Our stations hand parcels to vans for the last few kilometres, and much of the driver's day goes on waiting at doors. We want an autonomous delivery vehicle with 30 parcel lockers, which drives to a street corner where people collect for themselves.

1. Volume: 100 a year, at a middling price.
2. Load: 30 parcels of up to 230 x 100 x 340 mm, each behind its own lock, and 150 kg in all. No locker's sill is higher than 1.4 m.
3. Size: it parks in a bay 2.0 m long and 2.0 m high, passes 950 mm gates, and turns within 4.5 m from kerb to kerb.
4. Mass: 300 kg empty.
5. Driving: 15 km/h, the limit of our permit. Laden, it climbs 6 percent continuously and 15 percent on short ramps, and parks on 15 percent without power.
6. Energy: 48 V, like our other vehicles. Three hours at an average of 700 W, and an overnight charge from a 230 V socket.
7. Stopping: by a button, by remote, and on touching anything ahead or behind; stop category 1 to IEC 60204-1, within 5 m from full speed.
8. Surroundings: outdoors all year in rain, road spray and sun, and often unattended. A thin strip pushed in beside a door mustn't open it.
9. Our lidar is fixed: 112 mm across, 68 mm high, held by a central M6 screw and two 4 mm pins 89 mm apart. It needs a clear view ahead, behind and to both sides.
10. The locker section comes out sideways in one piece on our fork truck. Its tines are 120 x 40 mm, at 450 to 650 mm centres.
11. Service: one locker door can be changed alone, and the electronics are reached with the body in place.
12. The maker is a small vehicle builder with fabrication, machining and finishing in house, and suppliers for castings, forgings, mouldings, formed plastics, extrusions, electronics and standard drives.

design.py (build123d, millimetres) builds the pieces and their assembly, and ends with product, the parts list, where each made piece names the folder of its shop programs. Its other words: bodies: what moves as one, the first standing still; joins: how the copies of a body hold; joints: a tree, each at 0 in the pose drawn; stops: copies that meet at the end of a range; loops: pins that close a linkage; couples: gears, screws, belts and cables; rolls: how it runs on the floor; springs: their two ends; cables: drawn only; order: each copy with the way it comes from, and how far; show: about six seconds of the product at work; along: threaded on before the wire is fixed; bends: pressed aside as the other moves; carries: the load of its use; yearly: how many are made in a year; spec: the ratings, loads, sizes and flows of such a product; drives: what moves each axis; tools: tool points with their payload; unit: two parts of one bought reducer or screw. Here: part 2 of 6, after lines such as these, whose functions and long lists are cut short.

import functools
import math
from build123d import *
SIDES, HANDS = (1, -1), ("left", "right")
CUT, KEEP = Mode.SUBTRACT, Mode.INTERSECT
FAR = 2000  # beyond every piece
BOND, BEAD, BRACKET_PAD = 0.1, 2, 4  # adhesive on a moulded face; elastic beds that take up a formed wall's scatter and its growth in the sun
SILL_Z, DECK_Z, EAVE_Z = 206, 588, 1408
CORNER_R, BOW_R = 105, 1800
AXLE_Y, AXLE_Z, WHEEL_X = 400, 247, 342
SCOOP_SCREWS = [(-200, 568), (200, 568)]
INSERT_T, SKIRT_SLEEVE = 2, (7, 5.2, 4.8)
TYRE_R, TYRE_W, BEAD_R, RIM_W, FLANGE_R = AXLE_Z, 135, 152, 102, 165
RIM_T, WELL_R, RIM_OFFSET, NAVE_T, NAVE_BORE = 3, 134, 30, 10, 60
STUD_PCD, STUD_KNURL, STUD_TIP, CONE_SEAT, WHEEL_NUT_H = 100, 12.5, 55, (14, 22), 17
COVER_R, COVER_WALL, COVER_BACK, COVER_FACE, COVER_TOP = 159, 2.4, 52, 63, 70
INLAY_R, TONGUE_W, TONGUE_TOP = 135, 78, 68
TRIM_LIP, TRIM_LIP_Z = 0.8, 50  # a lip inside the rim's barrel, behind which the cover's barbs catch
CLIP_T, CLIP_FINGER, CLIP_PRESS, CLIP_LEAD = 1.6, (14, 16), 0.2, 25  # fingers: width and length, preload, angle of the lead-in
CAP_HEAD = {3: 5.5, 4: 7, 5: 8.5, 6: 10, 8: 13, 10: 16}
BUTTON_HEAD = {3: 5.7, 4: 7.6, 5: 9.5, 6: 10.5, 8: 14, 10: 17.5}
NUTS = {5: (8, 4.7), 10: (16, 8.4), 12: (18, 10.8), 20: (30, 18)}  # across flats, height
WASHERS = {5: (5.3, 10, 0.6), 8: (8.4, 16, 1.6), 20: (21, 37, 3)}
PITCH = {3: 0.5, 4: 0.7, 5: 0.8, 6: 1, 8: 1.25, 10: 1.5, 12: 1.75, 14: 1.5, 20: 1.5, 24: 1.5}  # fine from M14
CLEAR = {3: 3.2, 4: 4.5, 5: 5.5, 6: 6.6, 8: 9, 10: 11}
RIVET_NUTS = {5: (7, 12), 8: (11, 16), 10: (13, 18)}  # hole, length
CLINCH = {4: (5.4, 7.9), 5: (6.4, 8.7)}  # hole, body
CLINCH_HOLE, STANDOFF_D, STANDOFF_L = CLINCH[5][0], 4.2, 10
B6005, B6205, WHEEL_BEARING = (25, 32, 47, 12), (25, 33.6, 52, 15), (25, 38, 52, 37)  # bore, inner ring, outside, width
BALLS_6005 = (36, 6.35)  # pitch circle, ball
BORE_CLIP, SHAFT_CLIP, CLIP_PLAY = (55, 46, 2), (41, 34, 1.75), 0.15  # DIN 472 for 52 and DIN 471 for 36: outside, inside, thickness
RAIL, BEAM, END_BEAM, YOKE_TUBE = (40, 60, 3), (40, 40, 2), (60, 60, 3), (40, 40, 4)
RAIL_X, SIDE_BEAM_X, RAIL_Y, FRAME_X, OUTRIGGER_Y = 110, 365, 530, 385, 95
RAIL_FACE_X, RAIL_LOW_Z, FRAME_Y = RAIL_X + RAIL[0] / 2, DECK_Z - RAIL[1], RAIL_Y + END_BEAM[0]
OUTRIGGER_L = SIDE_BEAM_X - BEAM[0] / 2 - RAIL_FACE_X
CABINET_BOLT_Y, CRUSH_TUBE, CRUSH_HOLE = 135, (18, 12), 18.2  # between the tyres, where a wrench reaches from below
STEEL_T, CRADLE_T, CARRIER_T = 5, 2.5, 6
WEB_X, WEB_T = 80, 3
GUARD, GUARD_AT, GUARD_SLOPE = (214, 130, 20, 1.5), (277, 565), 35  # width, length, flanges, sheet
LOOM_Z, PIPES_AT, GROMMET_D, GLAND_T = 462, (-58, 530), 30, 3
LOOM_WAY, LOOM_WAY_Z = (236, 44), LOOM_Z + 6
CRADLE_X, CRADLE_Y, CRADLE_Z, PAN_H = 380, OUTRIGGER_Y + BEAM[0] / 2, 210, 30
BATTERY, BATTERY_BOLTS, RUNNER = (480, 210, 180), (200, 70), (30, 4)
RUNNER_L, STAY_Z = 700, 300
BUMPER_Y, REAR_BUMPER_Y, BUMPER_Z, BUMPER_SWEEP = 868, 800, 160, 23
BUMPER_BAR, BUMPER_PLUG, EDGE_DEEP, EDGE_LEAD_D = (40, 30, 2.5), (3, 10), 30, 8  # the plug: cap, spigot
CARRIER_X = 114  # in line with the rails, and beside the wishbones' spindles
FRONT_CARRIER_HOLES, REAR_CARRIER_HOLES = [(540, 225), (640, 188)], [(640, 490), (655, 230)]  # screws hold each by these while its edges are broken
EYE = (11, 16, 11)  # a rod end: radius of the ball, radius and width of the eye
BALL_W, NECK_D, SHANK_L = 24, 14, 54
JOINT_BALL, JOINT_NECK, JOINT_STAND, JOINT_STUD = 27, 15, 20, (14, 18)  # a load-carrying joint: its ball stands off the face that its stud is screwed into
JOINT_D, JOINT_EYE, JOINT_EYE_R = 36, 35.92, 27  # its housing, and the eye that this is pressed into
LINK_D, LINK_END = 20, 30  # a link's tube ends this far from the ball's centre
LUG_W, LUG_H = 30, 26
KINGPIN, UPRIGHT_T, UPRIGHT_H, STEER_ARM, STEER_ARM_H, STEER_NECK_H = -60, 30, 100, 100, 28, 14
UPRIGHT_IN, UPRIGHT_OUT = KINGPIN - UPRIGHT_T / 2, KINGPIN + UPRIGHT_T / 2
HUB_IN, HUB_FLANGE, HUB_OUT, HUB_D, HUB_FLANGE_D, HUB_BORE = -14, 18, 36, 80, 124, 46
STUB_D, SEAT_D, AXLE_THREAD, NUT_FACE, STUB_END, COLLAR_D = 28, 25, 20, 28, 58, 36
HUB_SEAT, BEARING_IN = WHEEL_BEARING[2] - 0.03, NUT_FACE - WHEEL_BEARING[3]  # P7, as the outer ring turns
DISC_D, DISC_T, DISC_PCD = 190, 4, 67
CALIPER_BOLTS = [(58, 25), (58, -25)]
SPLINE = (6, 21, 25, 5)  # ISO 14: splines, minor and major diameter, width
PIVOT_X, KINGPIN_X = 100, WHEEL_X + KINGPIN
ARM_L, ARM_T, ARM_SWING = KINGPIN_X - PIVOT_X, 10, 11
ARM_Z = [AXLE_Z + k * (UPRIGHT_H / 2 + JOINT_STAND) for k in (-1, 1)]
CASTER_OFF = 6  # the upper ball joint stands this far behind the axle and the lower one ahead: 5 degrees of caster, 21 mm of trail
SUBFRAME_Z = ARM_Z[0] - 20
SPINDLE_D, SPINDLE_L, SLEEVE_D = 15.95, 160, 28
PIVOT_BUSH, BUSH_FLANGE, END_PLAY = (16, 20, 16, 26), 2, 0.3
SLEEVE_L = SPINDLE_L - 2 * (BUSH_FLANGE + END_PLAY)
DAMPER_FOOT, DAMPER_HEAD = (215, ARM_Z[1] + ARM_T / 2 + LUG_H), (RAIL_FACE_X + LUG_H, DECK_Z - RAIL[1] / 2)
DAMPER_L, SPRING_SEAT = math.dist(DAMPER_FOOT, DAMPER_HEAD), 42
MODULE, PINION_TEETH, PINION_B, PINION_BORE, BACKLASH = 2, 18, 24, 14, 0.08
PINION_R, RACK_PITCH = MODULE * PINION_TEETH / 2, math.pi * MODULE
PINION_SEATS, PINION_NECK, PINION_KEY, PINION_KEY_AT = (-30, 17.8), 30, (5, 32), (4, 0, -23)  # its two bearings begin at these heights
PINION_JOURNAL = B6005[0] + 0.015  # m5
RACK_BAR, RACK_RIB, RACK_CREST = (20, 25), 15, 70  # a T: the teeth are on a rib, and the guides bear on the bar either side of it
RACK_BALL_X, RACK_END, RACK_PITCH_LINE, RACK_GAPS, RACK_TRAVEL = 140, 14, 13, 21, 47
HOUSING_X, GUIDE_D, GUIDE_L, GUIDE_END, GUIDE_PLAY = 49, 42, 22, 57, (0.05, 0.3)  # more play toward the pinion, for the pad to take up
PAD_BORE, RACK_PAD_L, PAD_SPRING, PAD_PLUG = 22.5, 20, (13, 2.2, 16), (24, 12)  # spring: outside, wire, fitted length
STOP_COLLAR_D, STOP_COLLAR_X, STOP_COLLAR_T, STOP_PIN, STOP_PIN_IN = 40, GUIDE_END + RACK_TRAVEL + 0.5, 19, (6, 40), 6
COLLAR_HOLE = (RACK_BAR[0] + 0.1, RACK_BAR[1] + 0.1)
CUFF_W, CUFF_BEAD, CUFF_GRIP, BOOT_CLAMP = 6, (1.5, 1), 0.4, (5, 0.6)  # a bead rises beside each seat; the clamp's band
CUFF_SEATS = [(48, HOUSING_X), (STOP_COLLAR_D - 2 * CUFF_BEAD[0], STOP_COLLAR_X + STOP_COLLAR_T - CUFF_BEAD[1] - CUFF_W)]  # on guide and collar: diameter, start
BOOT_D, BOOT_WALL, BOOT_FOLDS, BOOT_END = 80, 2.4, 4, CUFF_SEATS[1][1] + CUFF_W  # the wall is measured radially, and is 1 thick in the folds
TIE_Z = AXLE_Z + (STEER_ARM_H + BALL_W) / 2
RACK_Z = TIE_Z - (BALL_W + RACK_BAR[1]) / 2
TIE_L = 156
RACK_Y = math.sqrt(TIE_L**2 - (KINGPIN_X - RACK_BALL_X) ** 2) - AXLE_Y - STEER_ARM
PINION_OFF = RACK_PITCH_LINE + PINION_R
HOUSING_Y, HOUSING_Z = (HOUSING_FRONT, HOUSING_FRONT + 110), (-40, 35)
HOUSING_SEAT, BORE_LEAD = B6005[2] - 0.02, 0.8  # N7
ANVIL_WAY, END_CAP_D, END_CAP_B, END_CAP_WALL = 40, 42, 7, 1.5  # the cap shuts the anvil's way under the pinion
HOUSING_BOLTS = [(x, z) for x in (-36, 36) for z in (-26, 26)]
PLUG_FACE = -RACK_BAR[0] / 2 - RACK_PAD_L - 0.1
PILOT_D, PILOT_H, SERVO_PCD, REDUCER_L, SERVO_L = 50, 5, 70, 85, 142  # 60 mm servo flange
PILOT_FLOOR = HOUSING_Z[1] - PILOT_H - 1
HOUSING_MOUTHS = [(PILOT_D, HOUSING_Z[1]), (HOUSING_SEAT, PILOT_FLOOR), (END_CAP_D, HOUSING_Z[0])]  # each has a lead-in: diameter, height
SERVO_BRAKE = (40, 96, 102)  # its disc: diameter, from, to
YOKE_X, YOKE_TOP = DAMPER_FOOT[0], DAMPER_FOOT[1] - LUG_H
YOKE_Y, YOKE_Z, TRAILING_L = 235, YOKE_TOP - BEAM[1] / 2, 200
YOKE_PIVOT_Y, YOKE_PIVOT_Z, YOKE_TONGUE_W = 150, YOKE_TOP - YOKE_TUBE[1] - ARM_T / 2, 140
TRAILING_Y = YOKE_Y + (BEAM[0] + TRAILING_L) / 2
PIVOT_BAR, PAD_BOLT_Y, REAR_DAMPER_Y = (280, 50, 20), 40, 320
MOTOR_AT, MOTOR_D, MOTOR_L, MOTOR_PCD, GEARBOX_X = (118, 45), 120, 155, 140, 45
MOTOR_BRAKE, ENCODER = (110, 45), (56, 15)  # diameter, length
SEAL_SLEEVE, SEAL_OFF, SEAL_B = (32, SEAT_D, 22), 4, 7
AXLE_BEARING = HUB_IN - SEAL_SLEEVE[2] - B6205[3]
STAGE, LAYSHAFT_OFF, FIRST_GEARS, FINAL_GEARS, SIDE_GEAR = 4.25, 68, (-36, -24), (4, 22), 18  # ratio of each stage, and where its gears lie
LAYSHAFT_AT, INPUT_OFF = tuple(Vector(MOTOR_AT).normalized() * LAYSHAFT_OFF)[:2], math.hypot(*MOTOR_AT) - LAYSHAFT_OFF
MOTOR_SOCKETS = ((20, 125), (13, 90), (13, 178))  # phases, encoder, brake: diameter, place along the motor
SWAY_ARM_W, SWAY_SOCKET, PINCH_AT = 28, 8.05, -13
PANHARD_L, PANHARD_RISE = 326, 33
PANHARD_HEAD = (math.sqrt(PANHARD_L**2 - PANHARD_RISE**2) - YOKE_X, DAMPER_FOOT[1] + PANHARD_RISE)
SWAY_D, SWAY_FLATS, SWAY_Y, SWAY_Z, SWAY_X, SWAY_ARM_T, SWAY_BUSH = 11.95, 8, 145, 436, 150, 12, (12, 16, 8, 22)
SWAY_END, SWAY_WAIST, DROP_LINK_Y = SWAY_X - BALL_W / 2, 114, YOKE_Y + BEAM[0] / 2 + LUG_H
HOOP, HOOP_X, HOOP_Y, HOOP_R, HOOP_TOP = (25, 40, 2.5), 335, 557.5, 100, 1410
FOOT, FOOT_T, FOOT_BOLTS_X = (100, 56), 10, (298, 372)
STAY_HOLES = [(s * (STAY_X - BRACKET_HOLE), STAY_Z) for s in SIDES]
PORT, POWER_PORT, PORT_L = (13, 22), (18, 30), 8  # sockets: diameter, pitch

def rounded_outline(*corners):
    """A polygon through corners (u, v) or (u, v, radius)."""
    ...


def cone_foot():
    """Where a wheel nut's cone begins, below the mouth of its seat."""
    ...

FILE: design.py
def make_wheel_nut():
    mouth, foot = CONE_SEAT[1] / 2, cone_foot()
    with BuildPart() as nut:
        add(turned([(0, foot), (CONE_SEAT[0] / 2 + 0.5, foot), (mouth, 0), (mouth, 1), (0, 1)]))
        with BuildSketch():
            RegularPolygon(9.5, 6, major_radius=False)
        extrude(amount=WHEEL_NUT_H + foot)
        Hole(6)
    return nut.part


def tongue_outline(grow=0):
    with BuildSketch() as tongue:
        with Locations((COVER_R, 0)):
            SlotCenterToCenter(2 * COVER_R + 70, TONGUE_W + 2 * grow)
    return tongue.sketch


def cover_body(inset=0, back=COVER_BACK + 1.1):
    shift = inset * math.tan(math.radians(22.5))
    rise, lean = COVER_TOP - COVER_FACE, math.tan(math.radians(3))
    with BuildPart() as tongue:
        extrude(Pos(0, 0, COVER_FACE - inset) * tongue_outline(-shift), TONGUE_TOP - COVER_FACE, taper=45)
        Cylinder(INLAY_R + rise + 2, FAR, mode=KEEP)
    with BuildPart() as body:
        with BuildSketch(Plane.XZ):
            add(rounded_outline((0, back), (COVER_R - inset + lean * (COVER_BACK - back), back),
                                (COVER_R - inset + lean * (COVER_BACK - COVER_TOP + inset), COVER_TOP - inset, 9 - inset),
                                (INLAY_R + 1 + rise + shift, COVER_TOP - inset, 6 - inset), (INLAY_R + 1 + shift, COVER_FACE - inset), (0, COVER_FACE - inset)))
        revolve(axis=Axis.Z)
        add(tongue.part)
    return body.part


def make_wheel_cover():
    with BuildPart() as cover:
        add(cover_body())
        add(cover_body(COVER_WALL), mode=CUT)
    return cover.part


def make_clip_ring():
    """Six barbed fingers snap behind the rim's lip and stay sprung against it: about 110 N to push on, 230 N to pull off."""
    r, top = BEAD_R - RIM_T - TRIM_LIP + CLIP_PRESS, COVER_FACE - COVER_WALL - BOND
    barb, crest, tip = r + TRIM_LIP, TRIM_LIP_Z - 2 * TRIM_LIP, top - CLIP_FINGER[1]
    lead = (crest - tip) * math.tan(math.radians(CLIP_LEAD))
    with BuildPart() as ring:
        add(turned([(r, top), (r, TRIM_LIP_Z), (barb, TRIM_LIP_Z - TRIM_LIP), (barb, crest), (barb - lead, tip), (r - CLIP_T, tip), (r - CLIP_T, top)]))
        with BuildSketch(), PolarLocations(r, 6):
            Rectangle(10, CLIP_FINGER[0])
        extrude(amount=top, mode=KEEP)
        add(Pos(0, 0, top - CLIP_T) * round_tube(2 * r, 2 * r - 56, CLIP_T))
    return ring.part


def make_cover_disc():
    with BuildPart() as disc:
        with BuildSketch():
            Circle(INLAY_R)
            add(tongue_outline(1), mode=CUT)
        extrude(amount=INSERT_T)
    return disc.part


def rod(d, start, end, plane=Plane.XY, at=(0, 0)):
    """A round bar along the plane's normal."""
    return Solid.make_cylinder(d / 2, abs(end - start), Plane(plane.from_local_coords((*at, min(start, end))), plane.x_dir, plane.z_dir))


def block(xs, ys, zs):
    return Solid.make_box(*(abs(b - a) for a, b in (xs, ys, zs)), Plane((min(xs), min(ys), min(zs))))


def on_circle(pcd, count=4, start=0):
    return [(pcd / 2 * math.cos(a), pcd / 2 * math.sin(a)) for a in (math.radians(start + 360 * k / count) for k in range(count))]


def corners(half_x, half_y, at=(0, 0)):
    return [(at[0] + a * half_x, at[1] + b * half_y) for a in SIDES for b in SIDES]


def turned(profile):
    """A profile of (radius, z), revolved."""
    with BuildPart() as piece:
        revolve(Plane.XZ * rounded_outline(*profile), Axis.Z)
    return piece.part


def plate(outline, thickness, holes=(), windows=()):
    """A flat piece; holes are (diameter, places), windows (width, height, corner radius, places)."""
    with BuildPart() as piece:
        with BuildSketch():
            add(outline)
            for d, places in holes:
                with Locations(*places):
                    Circle(d / 2, mode=CUT)
            for width, height, radius, places in windows:
                with Locations(*places):
                    add(panel(width, height, radius), mode=CUT)
        extrude(amount=thickness)
    return piece.part


def panel(width, height, radius=0, at=(0, 0)):
    face = Face.make_rect(width, height, Plane((*at, 0)))
    return face.fillet_2d(radius, face.vertices()) if radius else face


def disc(d):
    return Face(Wire.make_circle(d / 2))


def round_tube(d, bore, length):
    return plate(disc(d), length, [(bore, [(0, 0)])])


def box_tube(section, length, holes=()):
    """Sawn tube along z, about its middle; holes are bars to take out."""
    width, height, wall = section
    with BuildPart() as tube:
        with BuildSketch():
            RectangleRounded(width, height, 1.5 * wall)
            RectangleRounded(width - 2 * wall, height - 2 * wall, wall / 2, mode=CUT)
        extrude(amount=length / 2, both=True)
        for hole in holes:
            add(hole, mode=CUT)
    return tube.part


def channel(width, legs, t):
    """Section of a folded U that stands on v = 0, with an inside radius of one thickness."""
    w = width / 2
    return rounded_outline((-w, legs), (-w, 0, 2 * t), (w, 0, 2 * t), (w, legs), (w - t, legs), (w - t, t, t), (t - w, t, t), (t - w, legs))


def socket_screw(d, length, head, depth):
    lead, top = min(0.12 * d, 0.6), head[-1][1]
    with BuildPart() as screw:
        add(turned([(0, -length), (d / 2 - lead, -length), (d / 2, lead - length), (d / 2, 0), *head, (0, top)]))
        with BuildSketch(Plane.XY.offset(top)):
            RegularPolygon(head[-1][0] * 0.55, 6, major_radius=False)
        extrude(amount=-depth, mode=CUT)
    return screw.part


@functools.cache
def make_cap_screw(d, length):
    r = CAP_HEAD[d] / 2
    return socket_screw(d, length, [(r, 0), (r, 0.9 * d), (0.9 * r, d)], 0.55 * d)


@functools.cache
def make_button_screw(d, length):
    r = BUTTON_HEAD[d] / 2
    return socket_screw(d, length, [(r, 0), (r, 0.08 * d), (0.85 * r, 0.34 * d, 0.4 * d), (0.5 * r, 0.55 * d)], 0.33 * d)


@functools.cache
def make_nut(d, kind="plain"):
    flats, height = NUTS[d][0], d / 2 if kind == "thin" else NUTS[d][1]
    with BuildPart() as nut:
        with BuildSketch():
            RegularPolygon(flats / 2, 6, major_radius=False)
        extrude(amount=height)
        if kind == "lock":
            add(turned([(0, height), (0.47 * flats, height), (0.4 * flats, height + 0.3 * d), (0, height + 0.3 * d)]))
        Hole(d / 2)
    return nut.part


@functools.cache
def make_washer(d):
    bore, outside, thickness = WASHERS[d]
    return round_tube(outside, bore, thickness)


@functools.cache
def make_rivet_nut(d):
    # Without its countersunk lip and its upset collar
    hole, length = RIVET_NUTS[d]
    return round_tube(hole, d, length)


def make_cover_nut():
    """Its flange limits the squeeze of a cover's seal."""
    hole, length = RIVET_NUTS[5]
    return turned([(2.5, -length), (hole / 2, -length), (hole / 2, 0), (5, 0), (5, BEAD - BOND), (2.5, BEAD - BOND)])


def make_clinch_nut(d=5):
    hole, body = CLINCH[d]
    return turned([(d / 2, -0.9), (hole / 2, -0.9), (hole / 2, 0), (body / 2, 0), (body / 2, 2), (d / 2, 2)])


def make_clinch_stud():
    return turned([(0, 0), (2.5, 0), (2.5, 11.4), (1.9, 12), (0, 12)])


def make_skirt_sleeve():
    return round_tube(*SKIRT_SLEEVE)


def make_standoff():
    return round_tube(STANDOFF_D, 3, STANDOFF_L)


def make_inner_ring(bore, ring, outside, width):
    return round_tube(ring, bore, width)


def make_outer_ring(bore, ring, outside, width):
    return round_tube(outside, ring + 0.1, width)


def make_pinion_bearing_inner():
    """The balls run in its deep groove, and so hold the pinion along its axis."""
    circle, ball = BALLS_6005
    with BuildPart() as ring:
        add(make_inner_ring(*B6005))
        with Locations((0, 0, B6005[3] / 2)):
            Torus(circle / 2, ball / 2 + 0.05, mode=CUT)
    return ring.part


def make_pinion_bearing_outer():
    # The row of balls is drawn as a bead on this ring
    circle, ball = BALLS_6005
    with BuildPart() as ring:
        add(make_outer_ring(*B6005))
        with Locations((0, 0, B6005[3] / 2)):
            Torus(circle / 2, ball / 2)
    return ring.part


def make_circlip(outside, inside, thickness):
    return plate(disc(outside), thickness, [(inside, [(0, 0)])], [(outside / 2, 5, 0, [(outside / 2, 0)])])


def make_flanged_bush(bore, outside, length, flange):
    return turned([(bore / 2, -length), (outside / 2, -length), (outside / 2, 0), (flange / 2, 0), (flange / 2, BUSH_FLANGE), (bore / 2, BUSH_FLANGE)])


def make_key(width, length):
    """DIN 6885 A; it lies along z, with its height along x."""
    with BuildPart() as key:
        with BuildSketch(Plane.YZ):
            SlotOverall(length, width, rotation=90)
        extrude(amount=width)
    return key.part


def make_rail():
    return box_tube(RAIL, 2 * RAIL_Y)


def make_side_beam():
    bolts = [rod(CRUSH_HOLE, -FAR, FAR, Plane.XZ, (0, s * CABINET_BOLT_Y)) for s in SIDES]
    nuts = [rod(RIVET_NUTS[5][0], 0, FAR, Plane.YZ, (0, y)) for y, _ in SCOOP_SCREWS]
    return box_tube(BEAM, 2 * RAIL_Y, bolts + nuts)


def make_crush_tube():
    """Welded through a beam where a bolt would squash it."""
    return round_tube(*CRUSH_TUBE, BEAM[1])


def make_end_beam():
    ahead = HOOP_Y - RAIL_Y - END_BEAM[0] / 2
    return box_tube(END_BEAM, 2 * FRAME_X, [rod(RIVET_NUTS[8][0], -FAR, 0, Plane.XZ, (ahead, s * x)) for s in SIDES for x in FOOT_BOLTS_X])


def make_outrigger():
    return box_tube(BEAM, OUTRIGGER_L)


def make_cross_tie():
    return box_tube(BEAM, 2 * RAIL_X - RAIL[0])


def make_subframe_plate():
    half = RAIL_FACE_X - 3
    outline = rounded_outline((-half, SUBFRAME_Z, 18), (half, SUBFRAME_Z, 18), (half, RAIL_LOW_Z), (-half, RAIL_LOW_Z))
    holes = [(CLEAR[10], [(s * PIVOT_X, z) for s in SIDES for z in ARM_Z]), (CLEAR[8], [(x, RACK_Z + z) for x, z in HOUSING_BOLTS]), (20, [(0, RACK_Z)])]
    return plate(outline, STEEL_T, holes, [(2 * WEB_X, 56, 6, [(0, LOOM_Z + 18)]), (130, 100, 15, [(0, 365)])])


def make_subframe_web():
    """The steering gear goes up into its notch; the brake hose leaves by its window."""
    front, rear = (-AXLE_Y - k * SPINDLE_L / 2 for k in SIDES)
    notch, top = RACK_Y + BOOT_D / 2 + 4, TIE_Z + 30
    outline = rounded_outline((front, top), (notch, top, 30), (notch, SUBFRAME_Z, 4), (rear, SUBFRAME_Z), (rear, RAIL_LOW_Z), (front, RAIL_LOW_Z))
    return plate(outline, WEB_T, [(70, [(-AXLE_Y, 375), (-AXLE_Y, 470)])], [(30, 60, 6, [(rear - 22, AXLE_Z)])])


def make_mudguard():
    width, length, legs, t = GUARD
    slant = math.tan(math.radians(GUARD_SLOPE))
    with BuildPart() as guard:
        extrude(Plane.YZ * channel(width, legs, t), length)
        side = rounded_outline((2 * t * slant, 0), (2 * t * slant, 2 * t), (legs * slant, legs), (length, legs, 10), (length, 0))
        extrude(Plane.XZ * side, width, both=True, mode=KEEP)
    return guard.part


def make_cradle_wall():
    top, under, inner, outer = DECK_Z - 12, RAIL_LOW_Z - 1, RAIL_X - 21, RAIL_X + 21
    beam_x, beam_z = SIDE_BEAM_X - 21, DECK_Z - BEAM[1] - 1
    half = [(CRADLE_X, CRADLE_Z + 8, 3), (CRADLE_X, beam_z), (beam_x, beam_z), (beam_x, top), (outer, top), (outer, under), (inner, under), (inner, top)]
    outline = rounded_outline(*half, *[(-x, *rest) for x, *rest in reversed(half)])
    holes = [(CLEAR[6], STAY_HOLES), (GROMMET_D, [PIPES_AT])]
    windows = [(*LOOM_WAY, 6, [(0, LOOM_WAY_Z)]), (170, 68, 10, [(s * 240, 482) for s in SIDES]),
               (200, 75, 15, [(0, 350)]), (110, 130, 15, [(s * 275, 322) for s in SIDES])]
    return plate(outline, CRADLE_T, holes, windows)


def make_belly_pan():
    with BuildPart() as pan:
        extrude(Plane.YZ * channel(2 * CRADLE_Y, PAN_H, CRADLE_T), CRADLE_X, both=True)
        with Locations(*corners(*BATTERY_BOLTS)):
            Hole(CLEAR[10] / 2)
    return pan.part


def make_battery_runner():
    return plate(panel(RUNNER_L, RUNNER[0]), RUNNER[1], [(CLEAR[10], [(s * BATTERY_BOLTS[0], 0) for s in SIDES])])


def angle_bar(section, length):
    """Sawn angle along z, about its middle, with its corner on the axis."""
    a, b, t = section
    with BuildPart() as bar:
        extrude(rounded_outline((0, 0), (a, 0), (a, t), (t, t), (t, b), (0, b)), length / 2, both=True)
    return bar.part


def bumper_back(reach):
    """How far out the bumper bar's back lies where the carriers meet it."""
    return reach - BOW_R + math.sqrt((BOW_R - BUMPER_BAR[0]) ** 2 - (CARRIER_X + CARRIER_T / 2) ** 2)


def make_front_carrier():
    """Its root spans both spindles, which pass a push on to the second subframe plate."""
    root, tip, half = AXLE_Y + SPINDLE_L / 2 + STEEL_T, bumper_back(BUMPER_Y), BUMPER_BAR[1] / 2 - 4
    return plate(rounded_outline((root, 165), (tip, BUMPER_Z - half), (tip, BUMPER_Z + half), (660, 205, 80), (root, ARM_Z[1] + 8)), CARRIER_T,
                 [(CLEAR[6], FRONT_CARRIER_HOLES)])


def make_rear_carrier():
    """Its toe runs under the end beam and on under the rail; it leaves the motor room to swing."""
    tip, half, top, toe = bumper_back(REAR_BUMPER_Y), BUMPER_BAR[1] / 2 - 4, DECK_Z - 6, RAIL_Y - 25
    return plate(rounded_outline((FRAME_Y, top), (FRAME_Y, RAIL_LOW_Z), (toe, RAIL_LOW_Z), (toe, RAIL_LOW_Z - 10), (630, 430, 60), (630, BUMPER_Z - half, 30),
                                 (tip, BUMPER_Z - half), (tip, BUMPER_Z + half), (675, 195, 30), (708, 440, 150), (630, top, 30)), CARRIER_T,
                 [(CLEAR[6], REAR_CARRIER_HOLES)])


def bowed(section):
    """A section of (stand-out, height) swept along the bow; its apex is the origin, and it bulges toward +x."""
    with BuildPart() as bar:
        revolve(Pos(-BOW_R, 0, 0) * Rot(0, 0, -BUMPER_SWEEP / 2) * Pos(BOW_R, 0, 0) * (Plane.XZ * section), Axis((-BOW_R, 0, 0), (0, 0, 1)), BUMPER_SWEEP)
    return bar.part


def make_bumper_bar():
    depth, height, wall = BUMPER_BAR
    section = panel(depth, height, 1.5 * wall) - panel(depth - 2 * wall, height - 2 * wall, wall / 2)
    with BuildPart() as bar:
        add(bowed(Pos(-depth / 2, 0) * section))
        add(rod(EDGE_LEAD_D, -2 * depth, depth, Plane.YZ), mode=CUT)
    return bar.part


def make_bumper_plug():
    # Its ribs are drawn as the tube leaves them
    (depth, height, wall), (cap, spigot) = BUMPER_BAR, BUMPER_PLUG
    with BuildPart() as plug_body:
        extrude(panel(depth, height, 1.5 * wall), cap)
        extrude(panel(depth - 2 * wall, height - 2 * wall, wall), -spigot)
        extrude(panel(depth - 4 * wall, height - 4 * wall, 1), -spigot, mode=CUT)
    return plug_body.part


def make_contact_edge():
    with BuildSketch() as section:
        add(rounded_outline((0, -17), (EDGE_DEEP, -17, 13), (EDGE_DEEP, 17, 13), (0, 17)))
    return bowed(section.sketch)


def make_lug():
    half = LUG_W / 2
    return plate(rounded_outline((-half, -LUG_H), (half, -LUG_H), (half, half, half - 1), (-half, half, half - 1)), STEEL_T, [(10.3, [(0, 0)])])


def make_ball():
    with BuildPart() as ball:
        Sphere(EYE[0])
        Cylinder(EYE[1], BALL_W, mode=KEEP)
        Cylinder(NECK_D / 2, BALL_W)
        Hole(5.05)
    return ball.part


def with_eyes(stem, *places):
    """A stem along x with a spherical bearing's eye at each place."""
    with BuildPart() as piece:
        add(stem)
        with Locations(*[(x, 0, 0) for x in places]):
            Cylinder(*EYE[1:])
            Sphere(EYE[0] + 0.05, mode=CUT)
    return piece.part


def make_rod_end():
    return with_eyes([rod(10, 13, 20, Plane.YZ), rod(12, 19, SHANK_L, Plane.YZ)], 0)


def make_arm_joint():
    """The ball's centre is the origin, and its stud points to -z: the load presses the ball into the closed end and the flange onto the eye."""
    # Its grease boot is left out
    r, face, groove, clip = JOINT_D / 2, ARM_T / 2, SHAFT_CLIP[1] / 2, ARM_T / 2 + SHAFT_CLIP[2] + CLIP_PLAY
    with BuildPart() as housing:
        add(turned([(0, -face - 3), (r + 3, -face - 3), (r + 3, -face), (r, -face), (r, face), (groove, face), (groove, clip), (r - 0.1, clip), (r - 0.1, 18, 6), (0, 18)]))
        Sphere(JOINT_BALL / 2 + 0.05, mode=CUT)
    return housing.part


def make_arm_joint_ball():
    """The ball stud; a spanner on its hexagon screws it home."""
    d, length = JOINT_STUD
    with BuildPart() as stud:
        Sphere(JOINT_BALL / 2)
        add([rod(JOINT_NECK, -JOINT_STAND, 0), rod(d, -JOINT_STAND - length, -JOINT_STAND)])
        with BuildSketch(Plane.XY.offset(-JOINT_STAND)):
            RegularPolygon(11, 6, major_radius=False)
        extrude(amount=6)
    return stud.part


def make_drop_link():
    length = SWAY_Z - YOKE_Z
    return with_eyes(rod(10, 13, length - 13, Plane.YZ), 0, length)


def tapped_bar(d, length, thread, depth):
    """A bar along z from 0, tapped at both ends."""
    with BuildPart() as bar:
        add(rod(d, 0, length))
        for place in (Rot(180, 0, 0), Pos(0, 0, length)):
            add(place * tapped_hole(thread, depth), mode=CUT)
    return bar.part


def tapped_hole(thread, depth):
    """A blind thread toward -z with its tap drill, which runs three pitches on."""
    core, floor = (thread - PITCH[thread]) / 2, -depth - 3 * PITCH[thread]
    return turned([(0, 0), (thread / 2, 0), (thread / 2, -depth), (core, -depth), (core, floor), (0, floor - 0.6 * core)])


def make_tie_rod():
    return tapped_bar(LINK_D, TIE_L - 2 * LINK_END, 12, 28)


def make_panhard_rod():
    return tapped_bar(LINK_D, PANHARD_L - 2 * LINK_END, 12, 28)


def make_pivot_spindle():
    return tapped_bar(SPINDLE_D, SPINDLE_L, 10, 19)


def make_pivot_sleeve():
    with BuildPart() as sleeve:
        add(round_tube(SLEEVE_D, PIVOT_BUSH[1], SLEEVE_L))
        chamfer(sleeve.edges().filter_by(GeomType.CIRCLE).group_by(SortBy.RADIUS)[0], 0.5)
    return sleeve.part


def joint_eye(corner, centre):
    """The point of a plate that is rounded about a ball joint on its x axis, with its flank running to a corner."""
    reach = Vector(centre, 0) - Vector(corner)
    slope = math.atan2(-reach.Y, reach.X) - math.asin(JOINT_EYE_R / reach.length)
    return centre + JOINT_EYE_R / math.sin(slope), 0, JOINT_EYE_R


def wishbone_outline(bore):
    root, web = SLEEVE_D / 2, DAMPER_FOOT[0] - PIVOT_X - 27
    half = [(root, 56), (root + 14, 56, 20)]
    with BuildSketch() as outline:
        add(rounded_outline(*half, joint_eye(half[1][:2], ARM_L), *[(x, -y, *rest) for x, y, *rest in reversed(half)]))
        add([rounded_outline((root + 16, -32, 8), (web, -13, 8), (web, 13, 8), (root + 16, 32, 8)), Pos(ARM_L, 0) * disc(bore)], mode=CUT)
    return outline.sketch


def make_wishbone_plate():
    return plate(wishbone_outline(JOINT_EYE), ARM_T)


def yoke_tongue_outline(bore):
    """It laps under the yoke tube, and reaches forward along x to the axle's pivot at the origin."""
    front = YOKE_PIVOT_Y - YOKE_Y + YOKE_TUBE[0] / 2
    half = [(front - YOKE_TUBE[0] + 6, YOKE_TONGUE_W / 2, 5), (front, YOKE_TONGUE_W / 2, 20)]
    with BuildSketch() as outline:
        add(rounded_outline(*half, joint_eye(half[1][:2], 0), *[(x, -y, r) for x, y, r in reversed(half)]))
        Circle(bore / 2, mode=CUT)
    return outline.sketch


def make_yoke_tongue():
    return plate(yoke_tongue_outline(JOINT_EYE), ARM_T)


def damper_travel(degrees):
    """How far a front damper closes when its wishbone rises."""
    foot = Vector(DAMPER_FOOT[0] - PIVOT_X, DAMPER_FOOT[1] - ARM_Z[1]).rotate(Axis.Z, degrees) + Vector(PIVOT_X, ARM_Z[1])
    return DAMPER_L - (foot - Vector(DAMPER_HEAD)).length


def make_damper_body():
    with BuildPart() as body:
        add([rod(10, 13, 24, Plane.YZ), rod(28, 23, 146, Plane.YZ), rod(50, SPRING_SEAT - 6, SPRING_SEAT, Plane.YZ)])
        add([rod(22.1, 95 - damper_travel(ARM_SWING), 105 - damper_travel(-ARM_SWING), Plane.YZ), rod(10.1, 100, 146, Plane.YZ)], mode=CUT)
    return with_eyes(body.part, 0)


def make_damper_rod():
    seat = DAMPER_L - SPRING_SEAT
    return with_eyes([rod(22, 95, 105, Plane.YZ), rod(10, 100, DAMPER_L - 13, Plane.YZ), rod(50, seat, seat + 6, Plane.YZ)], DAMPER_L)


def make_road_spring():
    # 142 mm free; the helper spring that keeps it seated at full droop lies flat here and is left out
    wire, radius, turns = 8.5, 20.5, 7
    length = DAMPER_L - 2 * SPRING_SEAT - wire
    path = Edge.make_helix(length / turns, length, radius, (SPRING_SEAT + wire / 2, 0, 0), (1, 0, 0))
    with BuildPart() as spring:
        sweep(Plane(path @ 0, z_dir=path % 0) * disc(wire), path, is_frenet=True)
    return spring.part


def upright_outline():
    """The steering arm is necked, so that the tie rod passes over it at full lock and full bump."""
    top, boss, neck, (ear_x, ear_y) = UPRIGHT_H / 2, STEER_ARM_H / 2, STEER_NECK_H / 2, CALIPER_BOLTS[0]
    upper, lower = ([(ear_x + 11, ear_y + 11, 10), (24, ear_y + 11, 10), (s * CASTER_OFF + 15, top, 3), (s * CASTER_OFF - 15, top, 3), (-28, 20, 16), (-56, neck, 40),
                     (13 - STEER_ARM, neck, 9), (8 - STEER_ARM, boss, 1), (-STEER_ARM - 14, boss, 4)] for s in SIDES)
    return rounded_outline(*upper, *[(x, -y, r) for x, y, r in reversed(lower)])


def make_upright():
    middle = UPRIGHT_T / 2
    with BuildPart() as upright:
        add(plate(upright_outline(), UPRIGHT_T, [(STUB_D, [(0, 0)]), (CLEAR[8], CALIPER_BOLTS)]))
        add([Pos(s * CASTER_OFF, s * UPRIGHT_H / 2, middle) * Rot(-s * 90, 0, 0) * tapped_hole(JOINT_STUD[0], JOINT_STUD[1] + 3) for s in SIDES], mode=CUT)
        add(rod(10, -STEER_ARM_H, STEER_ARM_H, Plane.XZ, (-STEER_ARM, middle)), mode=CUT)
    return upright.part


def stub_profile(stock=0):
    """From the threaded end to the head, with stock for grinding; the shank is 0.03 tight in the upright."""
    tip, seat, shank, head, step = AXLE_THREAD / 2, SEAT_D / 2 + stock, STUB_D / 2 + 0.015 + stock, COLLAR_D / 2, NUT_FACE - 0.5
    return [(tip - 1.5, STUB_END), (tip, STUB_END - 1.5), (tip, step), (seat - 0.5, step), (seat, step - 0.5), (seat, BEARING_IN - 1),
            (shank, BEARING_IN - 5), (shank, UPRIGHT_IN), (head, UPRIGHT_IN), (head, UPRIGHT_IN - 6)]


def make_stub_axle():
    with BuildPart() as stub:
        add(turned([(0, STUB_END), *stub_profile(), (0, UPRIGHT_IN - 6)]))
        add(Pos(0, 0, NUT_FACE - 0.5) * round_tube(AXLE_THREAD + 1, AXLE_THREAD - 2.3, 3), mode=CUT)  # thread relief
    return stub.part


def make_stub_collar():
    """From the upright to the bearing's inner ring: the hub nut clamps the stub axle through it."""
    return round_tube(COLLAR_D, STUB_D + 0.1, BEARING_IN - UPRIGHT_OUT)


def hub_profile():
    """Outside of a hub, from the disc's face to the wheel's spigot."""
    barrel, flange, spigot = HUB_D / 2, HUB_FLANGE_D / 2, NAVE_BORE / 2 - 0.1
    return [(barrel - 1, HUB_IN), (barrel, HUB_IN + 1), (barrel, HUB_FLANGE), (flange - 1, HUB_FLANGE), (flange, HUB_FLANGE + 1),
            (flange, RIM_OFFSET - 1), (flange - 1, RIM_OFFSET), (spigot, RIM_OFFSET), (spigot, HUB_OUT - 1), (spigot - 1, HUB_OUT)]


def nut_recess():
    return [(HUB_BORE / 2 + 0.5, HUB_OUT), (HUB_BORE / 2, HUB_OUT - 0.5), (HUB_BORE / 2, NUT_FACE)]


def hub(bore):
    with BuildPart() as piece:
        add(turned(hub_profile() + nut_recess() + bore))
        add([rod(STUD_KNURL, HUB_FLANGE, RIM_OFFSET, at=p) for p in on_circle(STUD_PCD)], mode=CUT)
        add([Pos(*p, HUB_IN) * Rot(180, 0, 0) * tapped_hole(6, 11) for p in on_circle(DISC_PCD, start=45)], mode=CUT)
    return piece.part


def make_front_hub():
    seat, groove, lip = HUB_SEAT / 2, BORE_CLIP[0] / 2, BEARING_IN - BORE_CLIP[2] - CLIP_PLAY
    return hub([(seat, NUT_FACE), (seat, BEARING_IN), (groove, BEARING_IN), (groove, lip), (seat, lip), (seat, HUB_IN + 0.5), (seat + 0.5, HUB_IN)])


def spline_points(play=0):
    """Corners of the straight-sided spline."""
    count, minor, major, width = SPLINE
    half = (width - play) / 2
    root, tip = (math.sqrt(((d - play) / 2) ** 2 - half**2) for d in (minor, major))
    tooth = [Vector(root, -half), Vector(tip, -half), Vector(tip, half), Vector(root, half)]
    return [tuple(corner.rotate(Axis.Z, 360 * k / count))[:2] for k in range(count) for corner in tooth]


def spline_outline(play=0):
    with BuildSketch() as outline:
        Polygon(*spline_points(play), align=None)
        Circle((SPLINE[1] - play) / 2)
    return outline.sketch


def make_rear_hub():
    r = SPLINE[1] / 2
    with BuildPart() as piece:
        add(hub([(r - 1, NUT_FACE), (r - 1, HUB_IN + 2), (r + 1, HUB_IN)]))
        extrude(spline_outline(), HUB_OUT, both=True, mode=CUT)
    return piece.part


def make_seal_sleeve():
    """The seal runs on it, and the hub nut clamps the bearing's inner ring through it."""
    return round_tube(*SEAL_SLEEVE)


def make_brake_disc():
    return plate(disc(DISC_D), DISC_T, [(48, [(0, 0)]), (CLEAR[6], on_circle(DISC_PCD, start=45)), (22, on_circle(106, 8)), (7, on_circle(162, 16))])


def make_caliper():
    with BuildPart() as caliper:
        extrude(Pos(0, 0, UPRIGHT_OUT) * panel(40, 70, 9, (68, 0)), 20)
        extrude(Pos(0, 0, UPRIGHT_OUT) * panel(48, 72, 14, (94, 0)), 46)
        add(rod(36, 0, 7, at=(90, 0)))
        add(rod(DISC_D + 4, HUB_IN - DISC_T - 0.4, HUB_IN + 0.4), mode=CUT)
        add([rod(8, UPRIGHT_OUT, UPRIGHT_OUT + 18, at=p) for p in CALIPER_BOLTS], mode=CUT)
    return caliper.part


def make_rack_housing():
    """The pinion's room is open below, so that an anvil backs the lower inner ring and the pinion while they are pressed."""
    (low, top), front = HOUSING_Z, -HOUSING_Y[0]
    with BuildPart() as housing:
        add(block((-HOUSING_X, HOUSING_X), HOUSING_Y, HOUSING_Z))
        add(rod(GUIDE_D, -HOUSING_X, HOUSING_X, Plane.YZ), mode=CUT)
        bores = [(ANVIL_WAY, low, top), (END_CAP_D, low, low + END_CAP_B), (HOUSING_SEAT, PINION_SEATS[0], top), (PILOT_D, PILOT_FLOOR, top)]
        add([rod(*bore, at=(0, PINION_OFF)) for bore in bores], mode=CUT)
        chamfer([housing.edges().sort_by_distance((d / 2, PINION_OFF, z))[0] for d, z in HOUSING_MOUTHS], BORE_LEAD)
        add([rod(PAD_BORE, 0, front, Plane.XZ), rod(PAD_PLUG[0], -PLUG_FACE - 3, front, Plane.XZ)], mode=CUT)
        add([Pos(x, PINION_OFF + y, top) * tapped_hole(5, 10) for x, y in on_circle(SERVO_PCD, start=45)], mode=CUT)
        add([Pos(x, HOUSING_Y[0], z) * Rot(90, 0, 0) * tapped_hole(8, 18) for x, z in HOUSING_BOLTS], mode=CUT)
    return housing.part


def make_end_cap():
    """A steel cup in a rubber jacket; it keeps grease in the steering gear and spray out."""
    with BuildPart() as cap:
        extrude(disc(END_CAP_D), END_CAP_B)
        chamfer(cap.edges().sort_by(Axis.Z)[-1], 0.5)
        add(rod(END_CAP_D - 2 * END_CAP_WALL, END_CAP_WALL, END_CAP_B), mode=CUT)
    return cap.part

def make_rack():
    end, slope, (width, height) = RACK_BALL_X + RACK_END, math.tan(math.radians(20)), RACK_BAR
    half_gap, root = RACK_PITCH / 4 + BACKLASH / 2, 1.25 * MODULE
    with BuildPart() as rack:
        Box(2 * end, width, height)
        add(block((-RACK_CREST, RACK_CREST), (0, RACK_PITCH_LINE + MODULE), (-RACK_RIB / 2, RACK_RIB / 2)))
        with BuildSketch(), Locations((0, RACK_PITCH_LINE)), GridLocations(RACK_PITCH, 0, RACK_GAPS, 1):
            Polygon((root * slope - half_gap, -root), (half_gap - root * slope, -root), (half_gap + 3 * slope, 3), (-half_gap - 3 * slope, 3), align=None)
        extrude(amount=height, both=True, mode=CUT)
        for x, d in ((RACK_BALL_X, 10), (STOP_COLLAR_X + STOP_PIN_IN, STOP_PIN[0])):
            with Locations(*[(s * x, 0) for s in SIDES]):
                Hole(d / 2)
    return rack.part


def guide_points():
    """Corners of a guide's hole, which clears the rack's teeth by a millimetre."""
    play, more = GUIDE_PLAY
    back, front, top, rib = -RACK_BAR[0] / 2 - play, RACK_BAR[0] / 2 + more, RACK_BAR[1] / 2 + play, RACK_RIB / 2 + 1
    half = [(RACK_PITCH_LINE + MODULE + 1, rib), (front, rib), (front, top), (back, top)]
    return half + [(u, -v) for u, v in reversed(half)]


def guide_profile():
    """From the end that goes into the housing, where it is 0.09 tight, to the bead that keeps the boot on."""
    r, start, seat, (rise, flank) = (GUIDE_D + 0.09) / 2, HOUSING_X - GUIDE_L, CUFF_SEATS[0][0] / 2, CUFF_BEAD
    return [(r - 1, start), (r, start + 1), (r, HOUSING_X), (seat, HOUSING_X), (seat, HOUSING_X + CUFF_W), (seat + rise, HOUSING_X + CUFF_W + flank), (seat + rise, GUIDE_END)]


def make_rack_guide():
    with BuildPart() as guide:
        add(turned([(0, HOUSING_X - GUIDE_L), *guide_profile(), (0, GUIDE_END)]))
        extrude(rounded_outline(*guide_points()), GUIDE_END, mode=CUT)
    return guide.part


def collar_profile():
    """From the face that meets a guide, over the groove for the boot's cuff."""
    r, floor, start = STOP_COLLAR_D / 2, CUFF_SEATS[1][0] / 2, CUFF_SEATS[1][1] - STOP_COLLAR_X
    first, last = start - CUFF_BEAD[1], start + CUFF_W
    return [(r, 0), (r, first), (floor, first), (floor, last), (r, last), (r, STOP_COLLAR_T)]


def make_stop_collar():
    """Pinned to the rack, it meets a guide before the pinion runs out of teeth; the boot's folds gather round it."""
    with BuildPart() as collar:
        add(turned([(0, 0), *collar_profile(), (0, STOP_COLLAR_T)]))
        extrude(panel(*COLLAR_HOLE), STOP_COLLAR_T, mode=CUT)
        add(rod(STOP_PIN[0], -STOP_COLLAR_D, STOP_COLLAR_D, Plane.XZ, (0, STOP_PIN_IN)), mode=CUT)
    return collar.part


def make_rack_pad():
    """Its spring presses the rack into mesh; the plug behind it is set to 0.1 of play."""
    r, pocket, floor = PAD_BORE / 2 - 0.1, PAD_SPRING[0] / 2 + 0.5, RACK_PAD_L + 0.1 - PAD_SPRING[2]
    return turned([(0, 0), (r, 0), (r, RACK_PAD_L), (pocket, RACK_PAD_L), (pocket, floor), (0, floor)])


def make_pad_spring():
    outside, wire, length = PAD_SPRING
    return round_tube(outside, outside - 2 * wire, length)


def make_pad_plug():
    d, length = PAD_PLUG
    with BuildPart() as screw:
        add(rod(d, 0, length))
        with BuildSketch(Plane.XY.offset(length)):
            RegularPolygon(6, 6, major_radius=False)
        extrude(amount=-7, mode=CUT)
    return screw.part


def gear_outline(teeth):
    """Involute teeth of 20 degrees, the first on +x."""
    pitch = MODULE * teeth / 2
    base, root, tip = pitch * math.cos(math.radians(20)), pitch - 1.25 * MODULE, pitch + MODULE

    def flank(radius, middle, side):
        roll, at_pitch = math.acos(min(base / radius, 1)), math.radians(20)
        half = (RACK_PITCH / 2 - BACKLASH) / (2 * pitch) + math.tan(at_pitch) - at_pitch - math.tan(roll) + roll
        return Vector(radius, 0).rotate(Axis.Z, middle + side * math.degrees(half))

    radii, edges = [base + (tip - base) * (k / 4) ** 1.5 for k in range(5)], []
    for middle in (360 * k / teeth for k in range(teeth)):
        for side in SIDES:
            edges += [Edge.make_line(flank(root, middle, side), flank(base, middle, side)), Edge.make_spline([flank(r, middle, side) for r in radii])]
        edges += [Edge.make_line(flank(tip, middle, -1), flank(tip, middle, 1)), Edge.make_line(flank(root, middle, 1), flank(root, middle + 360 / teeth, -1))]
    return Face(Wire(edges))


def journal_profile(end, stock=0):
    """From the lower (0) or upper (1) end of the pinion to its teeth, with stock for grinding."""
    way, r = (1, -1)[end], PINION_JOURNAL / 2 + stock
    tip = PINION_SEATS[end] + end * B6005[3]
    shoulder = tip + way * B6005[3]
    return [(r - 0.5, tip), (r, tip + way * 0.5), (r, shoulder), (PINION_NECK / 2, shoulder), (PINION_NECK / 2, -way * PINION_B / 2)]


def make_pinion():
    """It runs in two bearings of its own, so the reducer's shaft gives it torque only."""
    lower, upper = journal_profile(0), journal_profile(1)
    with BuildPart() as pinion:
        extrude(Pos(0, 0, -PINION_B / 2) * gear_outline(PINION_TEETH), PINION_B, dir=(0, 0, 1))
        add(turned([(0, lower[0][1]), *lower, *reversed(upper), (0, upper[0][1])]))
        Hole(PINION_BORE / 2)
        add(block((0, PINION_BORE / 2 + 2.3), (-PINION_KEY[0] / 2, PINION_KEY[0] / 2), HOUSING_Z), mode=CUT)  # keyway, DIN 6885
    return pinion.part


def make_rack_boot():
    """Its cuffs are clamped in grooves of guide and stop collar. The folds work between 14.5 and 108.5 long; they stack to 8, and pull straight at 145."""
    (first, _), (last, end) = ((d / 2 - CUFF_GRIP, x) for d, x in CUFF_SEATS)
    start = HOUSING_X + CUFF_W
    step = (end - start) / (2 * BOOT_FOLDS)
    folds = [(BOOT_D / 2 - BOOT_WALL if k % 2 else STOP_COLLAR_D / 2 + 1, start + k * step) for k in range(1, 2 * BOOT_FOLDS)]
    inside = [(first, HOUSING_X), (first, start), *folds, (last, end), (last, BOOT_END)]
    return turned(inside + [(r + BOOT_WALL, z) for r, z in reversed(inside)])


def make_boot_clamp(seat_d, start):
    """An ear clamp, pinched onto a cuff."""
    (width, band), r = BOOT_CLAMP, seat_d / 2 + BOOT_WALL - CUFF_GRIP
    with BuildPart() as clamp:
        with BuildSketch(Plane.XY.offset(start + (CUFF_W - width) / 2)):
            Circle(r + band)
            add(panel(6, 8, 1, (-r, 0)))
            Circle(r, mode=CUT)
        extrude(amount=width)
    return clamp.part


def servo_flange(screw_d, turn=0):
    return Rot(0, 0, turn) * plate(panel(60, 60, 5), 8, [(screw_d, on_circle(SERVO_PCD, start=45))])


def make_reducer_case():
    with BuildPart() as case:
        add([rod(PILOT_D - 0.04, -PILOT_H, 0), servo_flange(CLEAR[5]), rod(58, 8, REDUCER_L - 8), Pos(0, 0, REDUCER_L - 8) * servo_flange(5, 45)])
        add([rod(20.1, -PILOT_H, REDUCER_L), rod(PILOT_D, REDUCER_L - 4, REDUCER_L), rod(44, 19.8, 45.2)], mode=CUT)
    return case.part


def make_reducer_output():
    with BuildPart() as shaft:
        add([rod(PINION_BORE, -41, 0), rod(20, 1 - PILOT_H, 20), rod(42, 20, 45)])
        add(Pos(PINION_KEY_AT) * make_key(*PINION_KEY), mode=CUT)
    return shaft.part


def d_shaft(d, start, end):
    """A shaft end with one flat."""
    return rod(d, start, end) - block((0.4 * d, d), (-d, d), (start, end))


def make_reducer_input():
    with BuildPart() as sun:
        add(rod(20, 45.5, REDUCER_L - 5))
        add(d_shaft(14, REDUCER_L - 31, REDUCER_L), mode=CUT)
    return sun.part


def make_servo_stator():
    d, start, end = SERVO_BRAKE
    with BuildPart() as stator:
        add([rod(PILOT_D - 0.04, -3, 0), servo_flange(CLEAR[5], 45), rod(58, 8, SERVO_L - 25), rod(50, SERVO_L - 25, SERVO_L)])
        add(rod(13, SERVO_L, SERVO_L + PORT_L))
        add([rod(14.1, -3, SERVO_L - 20), rod(31, 14.8, 70.2), rod(d + 1, start - 0.2, end + 0.2)], mode=CUT)
    return stator.part


def make_servo_rotor():
    with BuildPart() as rotor:
        add([d_shaft(14, -30, -4), rod(14, -4, SERVO_L - 22), rod(30, 15, 70), rod(*SERVO_BRAKE)])
    return rotor.part


def make_yoke_tube():
    return box_tube(YOKE_TUBE, 2 * YOKE_X + BEAM[0])


def make_trailing_tube():
    return box_tube(BEAM, TRAILING_L, [rod(CRUSH_HOLE, -FAR, FAR, Plane.XZ, (0, TRAILING_Y - AXLE_Y + s * PAD_BOLT_Y)) for s in SIDES])


def make_pivot_bar():
    length, width, height = PIVOT_BAR
    return plate(panel(length, width, at=(0, width / 2)), height, [(JOINT_STUD[0], [(0, YOKE_PIVOT_Y - CRADLE_Y - CRADLE_T)])])


def make_panhard_hanger():
    top, middle = RAIL_LOW_Z - PANHARD_HEAD[1], RAIL_X - PANHARD_HEAD[0]
    return plate(rounded_outline((-15, -15, 14), (15, -15, 14), (middle + 17, top), (middle - 17, top)), STEEL_T, [(10.3, [(0, 0)])])


def make_sway_bar():
    """A square torsion bar, left round where it runs in its bushes."""
    with BuildPart() as bar:
        Box(SWAY_FLATS, SWAY_FLATS, 2 * SWAY_END)
        add([rod(SWAY_D, s * SWAY_WAIST, s * (SWAY_END - SWAY_ARM_T)) for s in SIDES])
    return bar.part


def sway_arm_outline(hole):
    """Slit behind the bar, so that a screw pinches it onto the square."""
    half, tail = SWAY_ARM_W / 2, PINCH_AT - 8
    tip = DROP_LINK_Y - SWAY_Y + half
    with BuildSketch() as outline:
        add(rounded_outline((tail, -half, 3), (tip, -half, half - 1), (tip, half, half - 1), (tail, half, 3)))
        add([hole, panel(-tail, 1.5, at=(tail / 2, 0))], mode=CUT)
    return outline.sketch


def make_sway_arm():
    with BuildPart() as arm:
        add(plate(sway_arm_outline(panel(SWAY_SOCKET, SWAY_SOCKET)), SWAY_ARM_T, [(10, [(DROP_LINK_Y - SWAY_Y, 0)])]))
        add([rod(d, 0, way * SWAY_ARM_W, Plane.XZ, (PINCH_AT, SWAY_ARM_T / 2)) for d, way in ((CLEAR[5], -1), (5, 1))], mode=CUT)
    return arm.part


def make_axle_gusset():
    """Takes the rear axle's thrust from the pivot bar up to a rail, and carries the stabiliser."""
    root, low = CRADLE_Y + CRADLE_T, YOKE_PIVOT_Z - JOINT_STAND
    outline = rounded_outline((root, low), (root + PIVOT_BAR[1] - 3, low), (root + 150, RAIL_LOW_Z), (root, RAIL_LOW_Z))
    return plate(outline, STEEL_T, [(SWAY_BUSH[1], [(SWAY_Y, SWAY_Z)])])


def gear_pair(distance):
    """Pitch diameters of a stage's pinion and wheel, less their play."""
    return 2 * distance / (STAGE + 1) - 0.2, 2 * distance * STAGE / (STAGE + 1) - 0.2


def differential_steps():
    return [(36, -36, 36), (gear_pair(LAYSHAFT_OFF)[1], *FINAL_GEARS), (60, -22, 22)]


def layshaft_steps():
    return [(15, -41, 32), (gear_pair(INPUT_OFF)[1], *FIRST_GEARS), (gear_pair(LAYSHAFT_OFF)[0], *FINAL_GEARS)]


def input_steps():
    return [(gear_pair(INPUT_OFF)[0], -40, 0), (30, 0, GEARBOX_X - 6)]


def make_transaxle_case():
    """The axle lies along z; x points rearward and y up."""
    groove, pad = WHEEL_X + AXLE_BEARING + B6205[3], YOKE_TOP - BEAM[1] - AXLE_Z
    end = groove + SEAL_OFF + SEAL_B
    with BuildPart() as case:
        with BuildSketch():
            SlotCenterPoint(Vector(MOTOR_AT) / 2, MOTOR_AT, 136)
        extrude(amount=GEARBOX_X, both=True)
        fillet(case.edges().group_by(Axis.Z)[0], 14)
        add([rod(MOTOR_PCD + 18, GEARBOX_X - 16, GEARBOX_X, at=MOTOR_AT), rod(50, -end, end), rod(12, -MOTOR_AT[1] - 78, 0, Plane.XZ, (MOTOR_AT[0], 0))])
        for s in SIDES:
            ear = s * (WHEEL_X + UPRIGHT_OUT)
            add([rod(64, s * (end - 32), s * end), block((-54, 54), (pad - 20, pad), (s * (YOKE_X - 20), s * (YOKE_X + 20)))])
            extrude(Pos(0, 0, ear) * panel(70, 72, 10, (34, 0)), -s * 10)
            add([rod(CLEAR[8], ear, ear - s * 10, at=p) for p in CALIPER_BOLTS], mode=CUT)
            add([rod(10, -pad, 20 - pad, Plane.XZ, (k * PAD_BOLT_Y, s * YOKE_X)) for k in SIDES], mode=CUT)
            add([rod(B6205[2], s * (WHEEL_X + AXLE_BEARING), s * end), rod(42, s * 40, s * end),
                 rod(BORE_CLIP[0], s * groove, s * (groove + BORE_CLIP[2] + CLIP_PLAY))], mode=CUT)
        for shaft, place in ((differential_steps(), (0, 0)), (layshaft_steps(), LAYSHAFT_AT), (input_steps(), MOTOR_AT)):
            add([rod(d + (0.1 if d <= 36 else 4), start - 0.2, stop + 0.2, at=place) for d, start, stop in shaft], mode=CUT)
        add([rod(SEAT_D + 0.1, -end, end), rod(80, GEARBOX_X - 6, GEARBOX_X, at=MOTOR_AT)], mode=CUT)
        add([rod(8, GEARBOX_X - 16, GEARBOX_X, at=(MOTOR_AT[0] + x, MOTOR_AT[1] + y)) for x, y in on_circle(MOTOR_PCD, start=66)], mode=CUT)
    return case.part


def make_half_shaft():
    step = NUT_FACE - 0.5
    with BuildPart() as shaft:
        add([rod(SEAT_D, 8 - WHEEL_X, HUB_IN - 1), rod(SEAL_SLEEVE[0], AXLE_BEARING - 8, AXLE_BEARING), rod(AXLE_THREAD, step, STUB_END)])
        extrude(Pos(0, 0, step) * spline_outline(0.04), HUB_IN - 1 - step)
        add(Pos(0, 0, -WHEEL_X) * turned([(0, 7), (15, 7), (23, 14), (23, SIDE_GEAR), (0, SIDE_GEAR)]))
    return shaft.part


def make_differential():
    with BuildPart() as carrier:
        add([rod(*step) for step in differential_steps()])
        add([rod(SEAT_D + 0.1, -GEARBOX_X, GEARBOX_X), rod(50, -SIDE_GEAR - 0.2, SIDE_GEAR + 0.2)], mode=CUT)
        add(rod(12, -27, 27, Plane.YZ))  # pin of the bevel planets
    return carrier.part


def make_layshaft():
    with BuildPart() as shaft:
        add([rod(*step) for step in layshaft_steps()])
    return shaft.part


def make_transaxle_input():
    with BuildPart() as shaft:
        add([rod(*step) for step in input_steps()])
        add(d_shaft(19, GEARBOX_X - 41, GEARBOX_X), mode=CUT)
    return shaft.part


def make_motor_stator():
    with BuildPart() as stator:
        with BuildSketch(Plane.XY.offset(10)):
            Circle(MOTOR_D / 2)
            with PolarLocations(MOTOR_D / 2, 20):
                Rectangle(10, 9, mode=CUT)
        extrude(amount=MOTOR_L - 10)
        add([rod(79.96, -4, 0), plate(disc(MOTOR_PCD + 18), 10, [(CLEAR[8], on_circle(MOTOR_PCD, start=66))])])
        add([rod(MOTOR_BRAKE[0], MOTOR_L, MOTOR_L + MOTOR_BRAKE[1]), rod(ENCODER[0], MOTOR_L, MOTOR_L + MOTOR_BRAKE[1] + ENCODER[1])])
        add([rod(d, MOTOR_D / 2 - 10, MOTOR_D / 2 + PORT_L, Plane.YZ, (0, z)) for d, z in MOTOR_SOCKETS])
        add([rod(19.1, -4, MOTOR_L + MOTOR_BRAKE[1] + 8), rod(67, 24.8, 135.2), rod(81, MOTOR_L + 7.8, MOTOR_L + 16.2)], mode=CUT)
    return stator.part


def make_motor_rotor():
    with BuildPart() as rotor:
        add([d_shaft(19, -40, -5), rod(19, -5, MOTOR_L + MOTOR_BRAKE[1] + 6), rod(66, 25, 135)])
        add(rod(80, MOTOR_L + 8, MOTOR_L + 16))  # the brake's disc, which springs clamp whenever the coil is without current
    return rotor.part


def make_shaft_seal():
    return round_tube(B6205[2], SEAL_SLEEVE[0] + 0.1, SEAL_B)
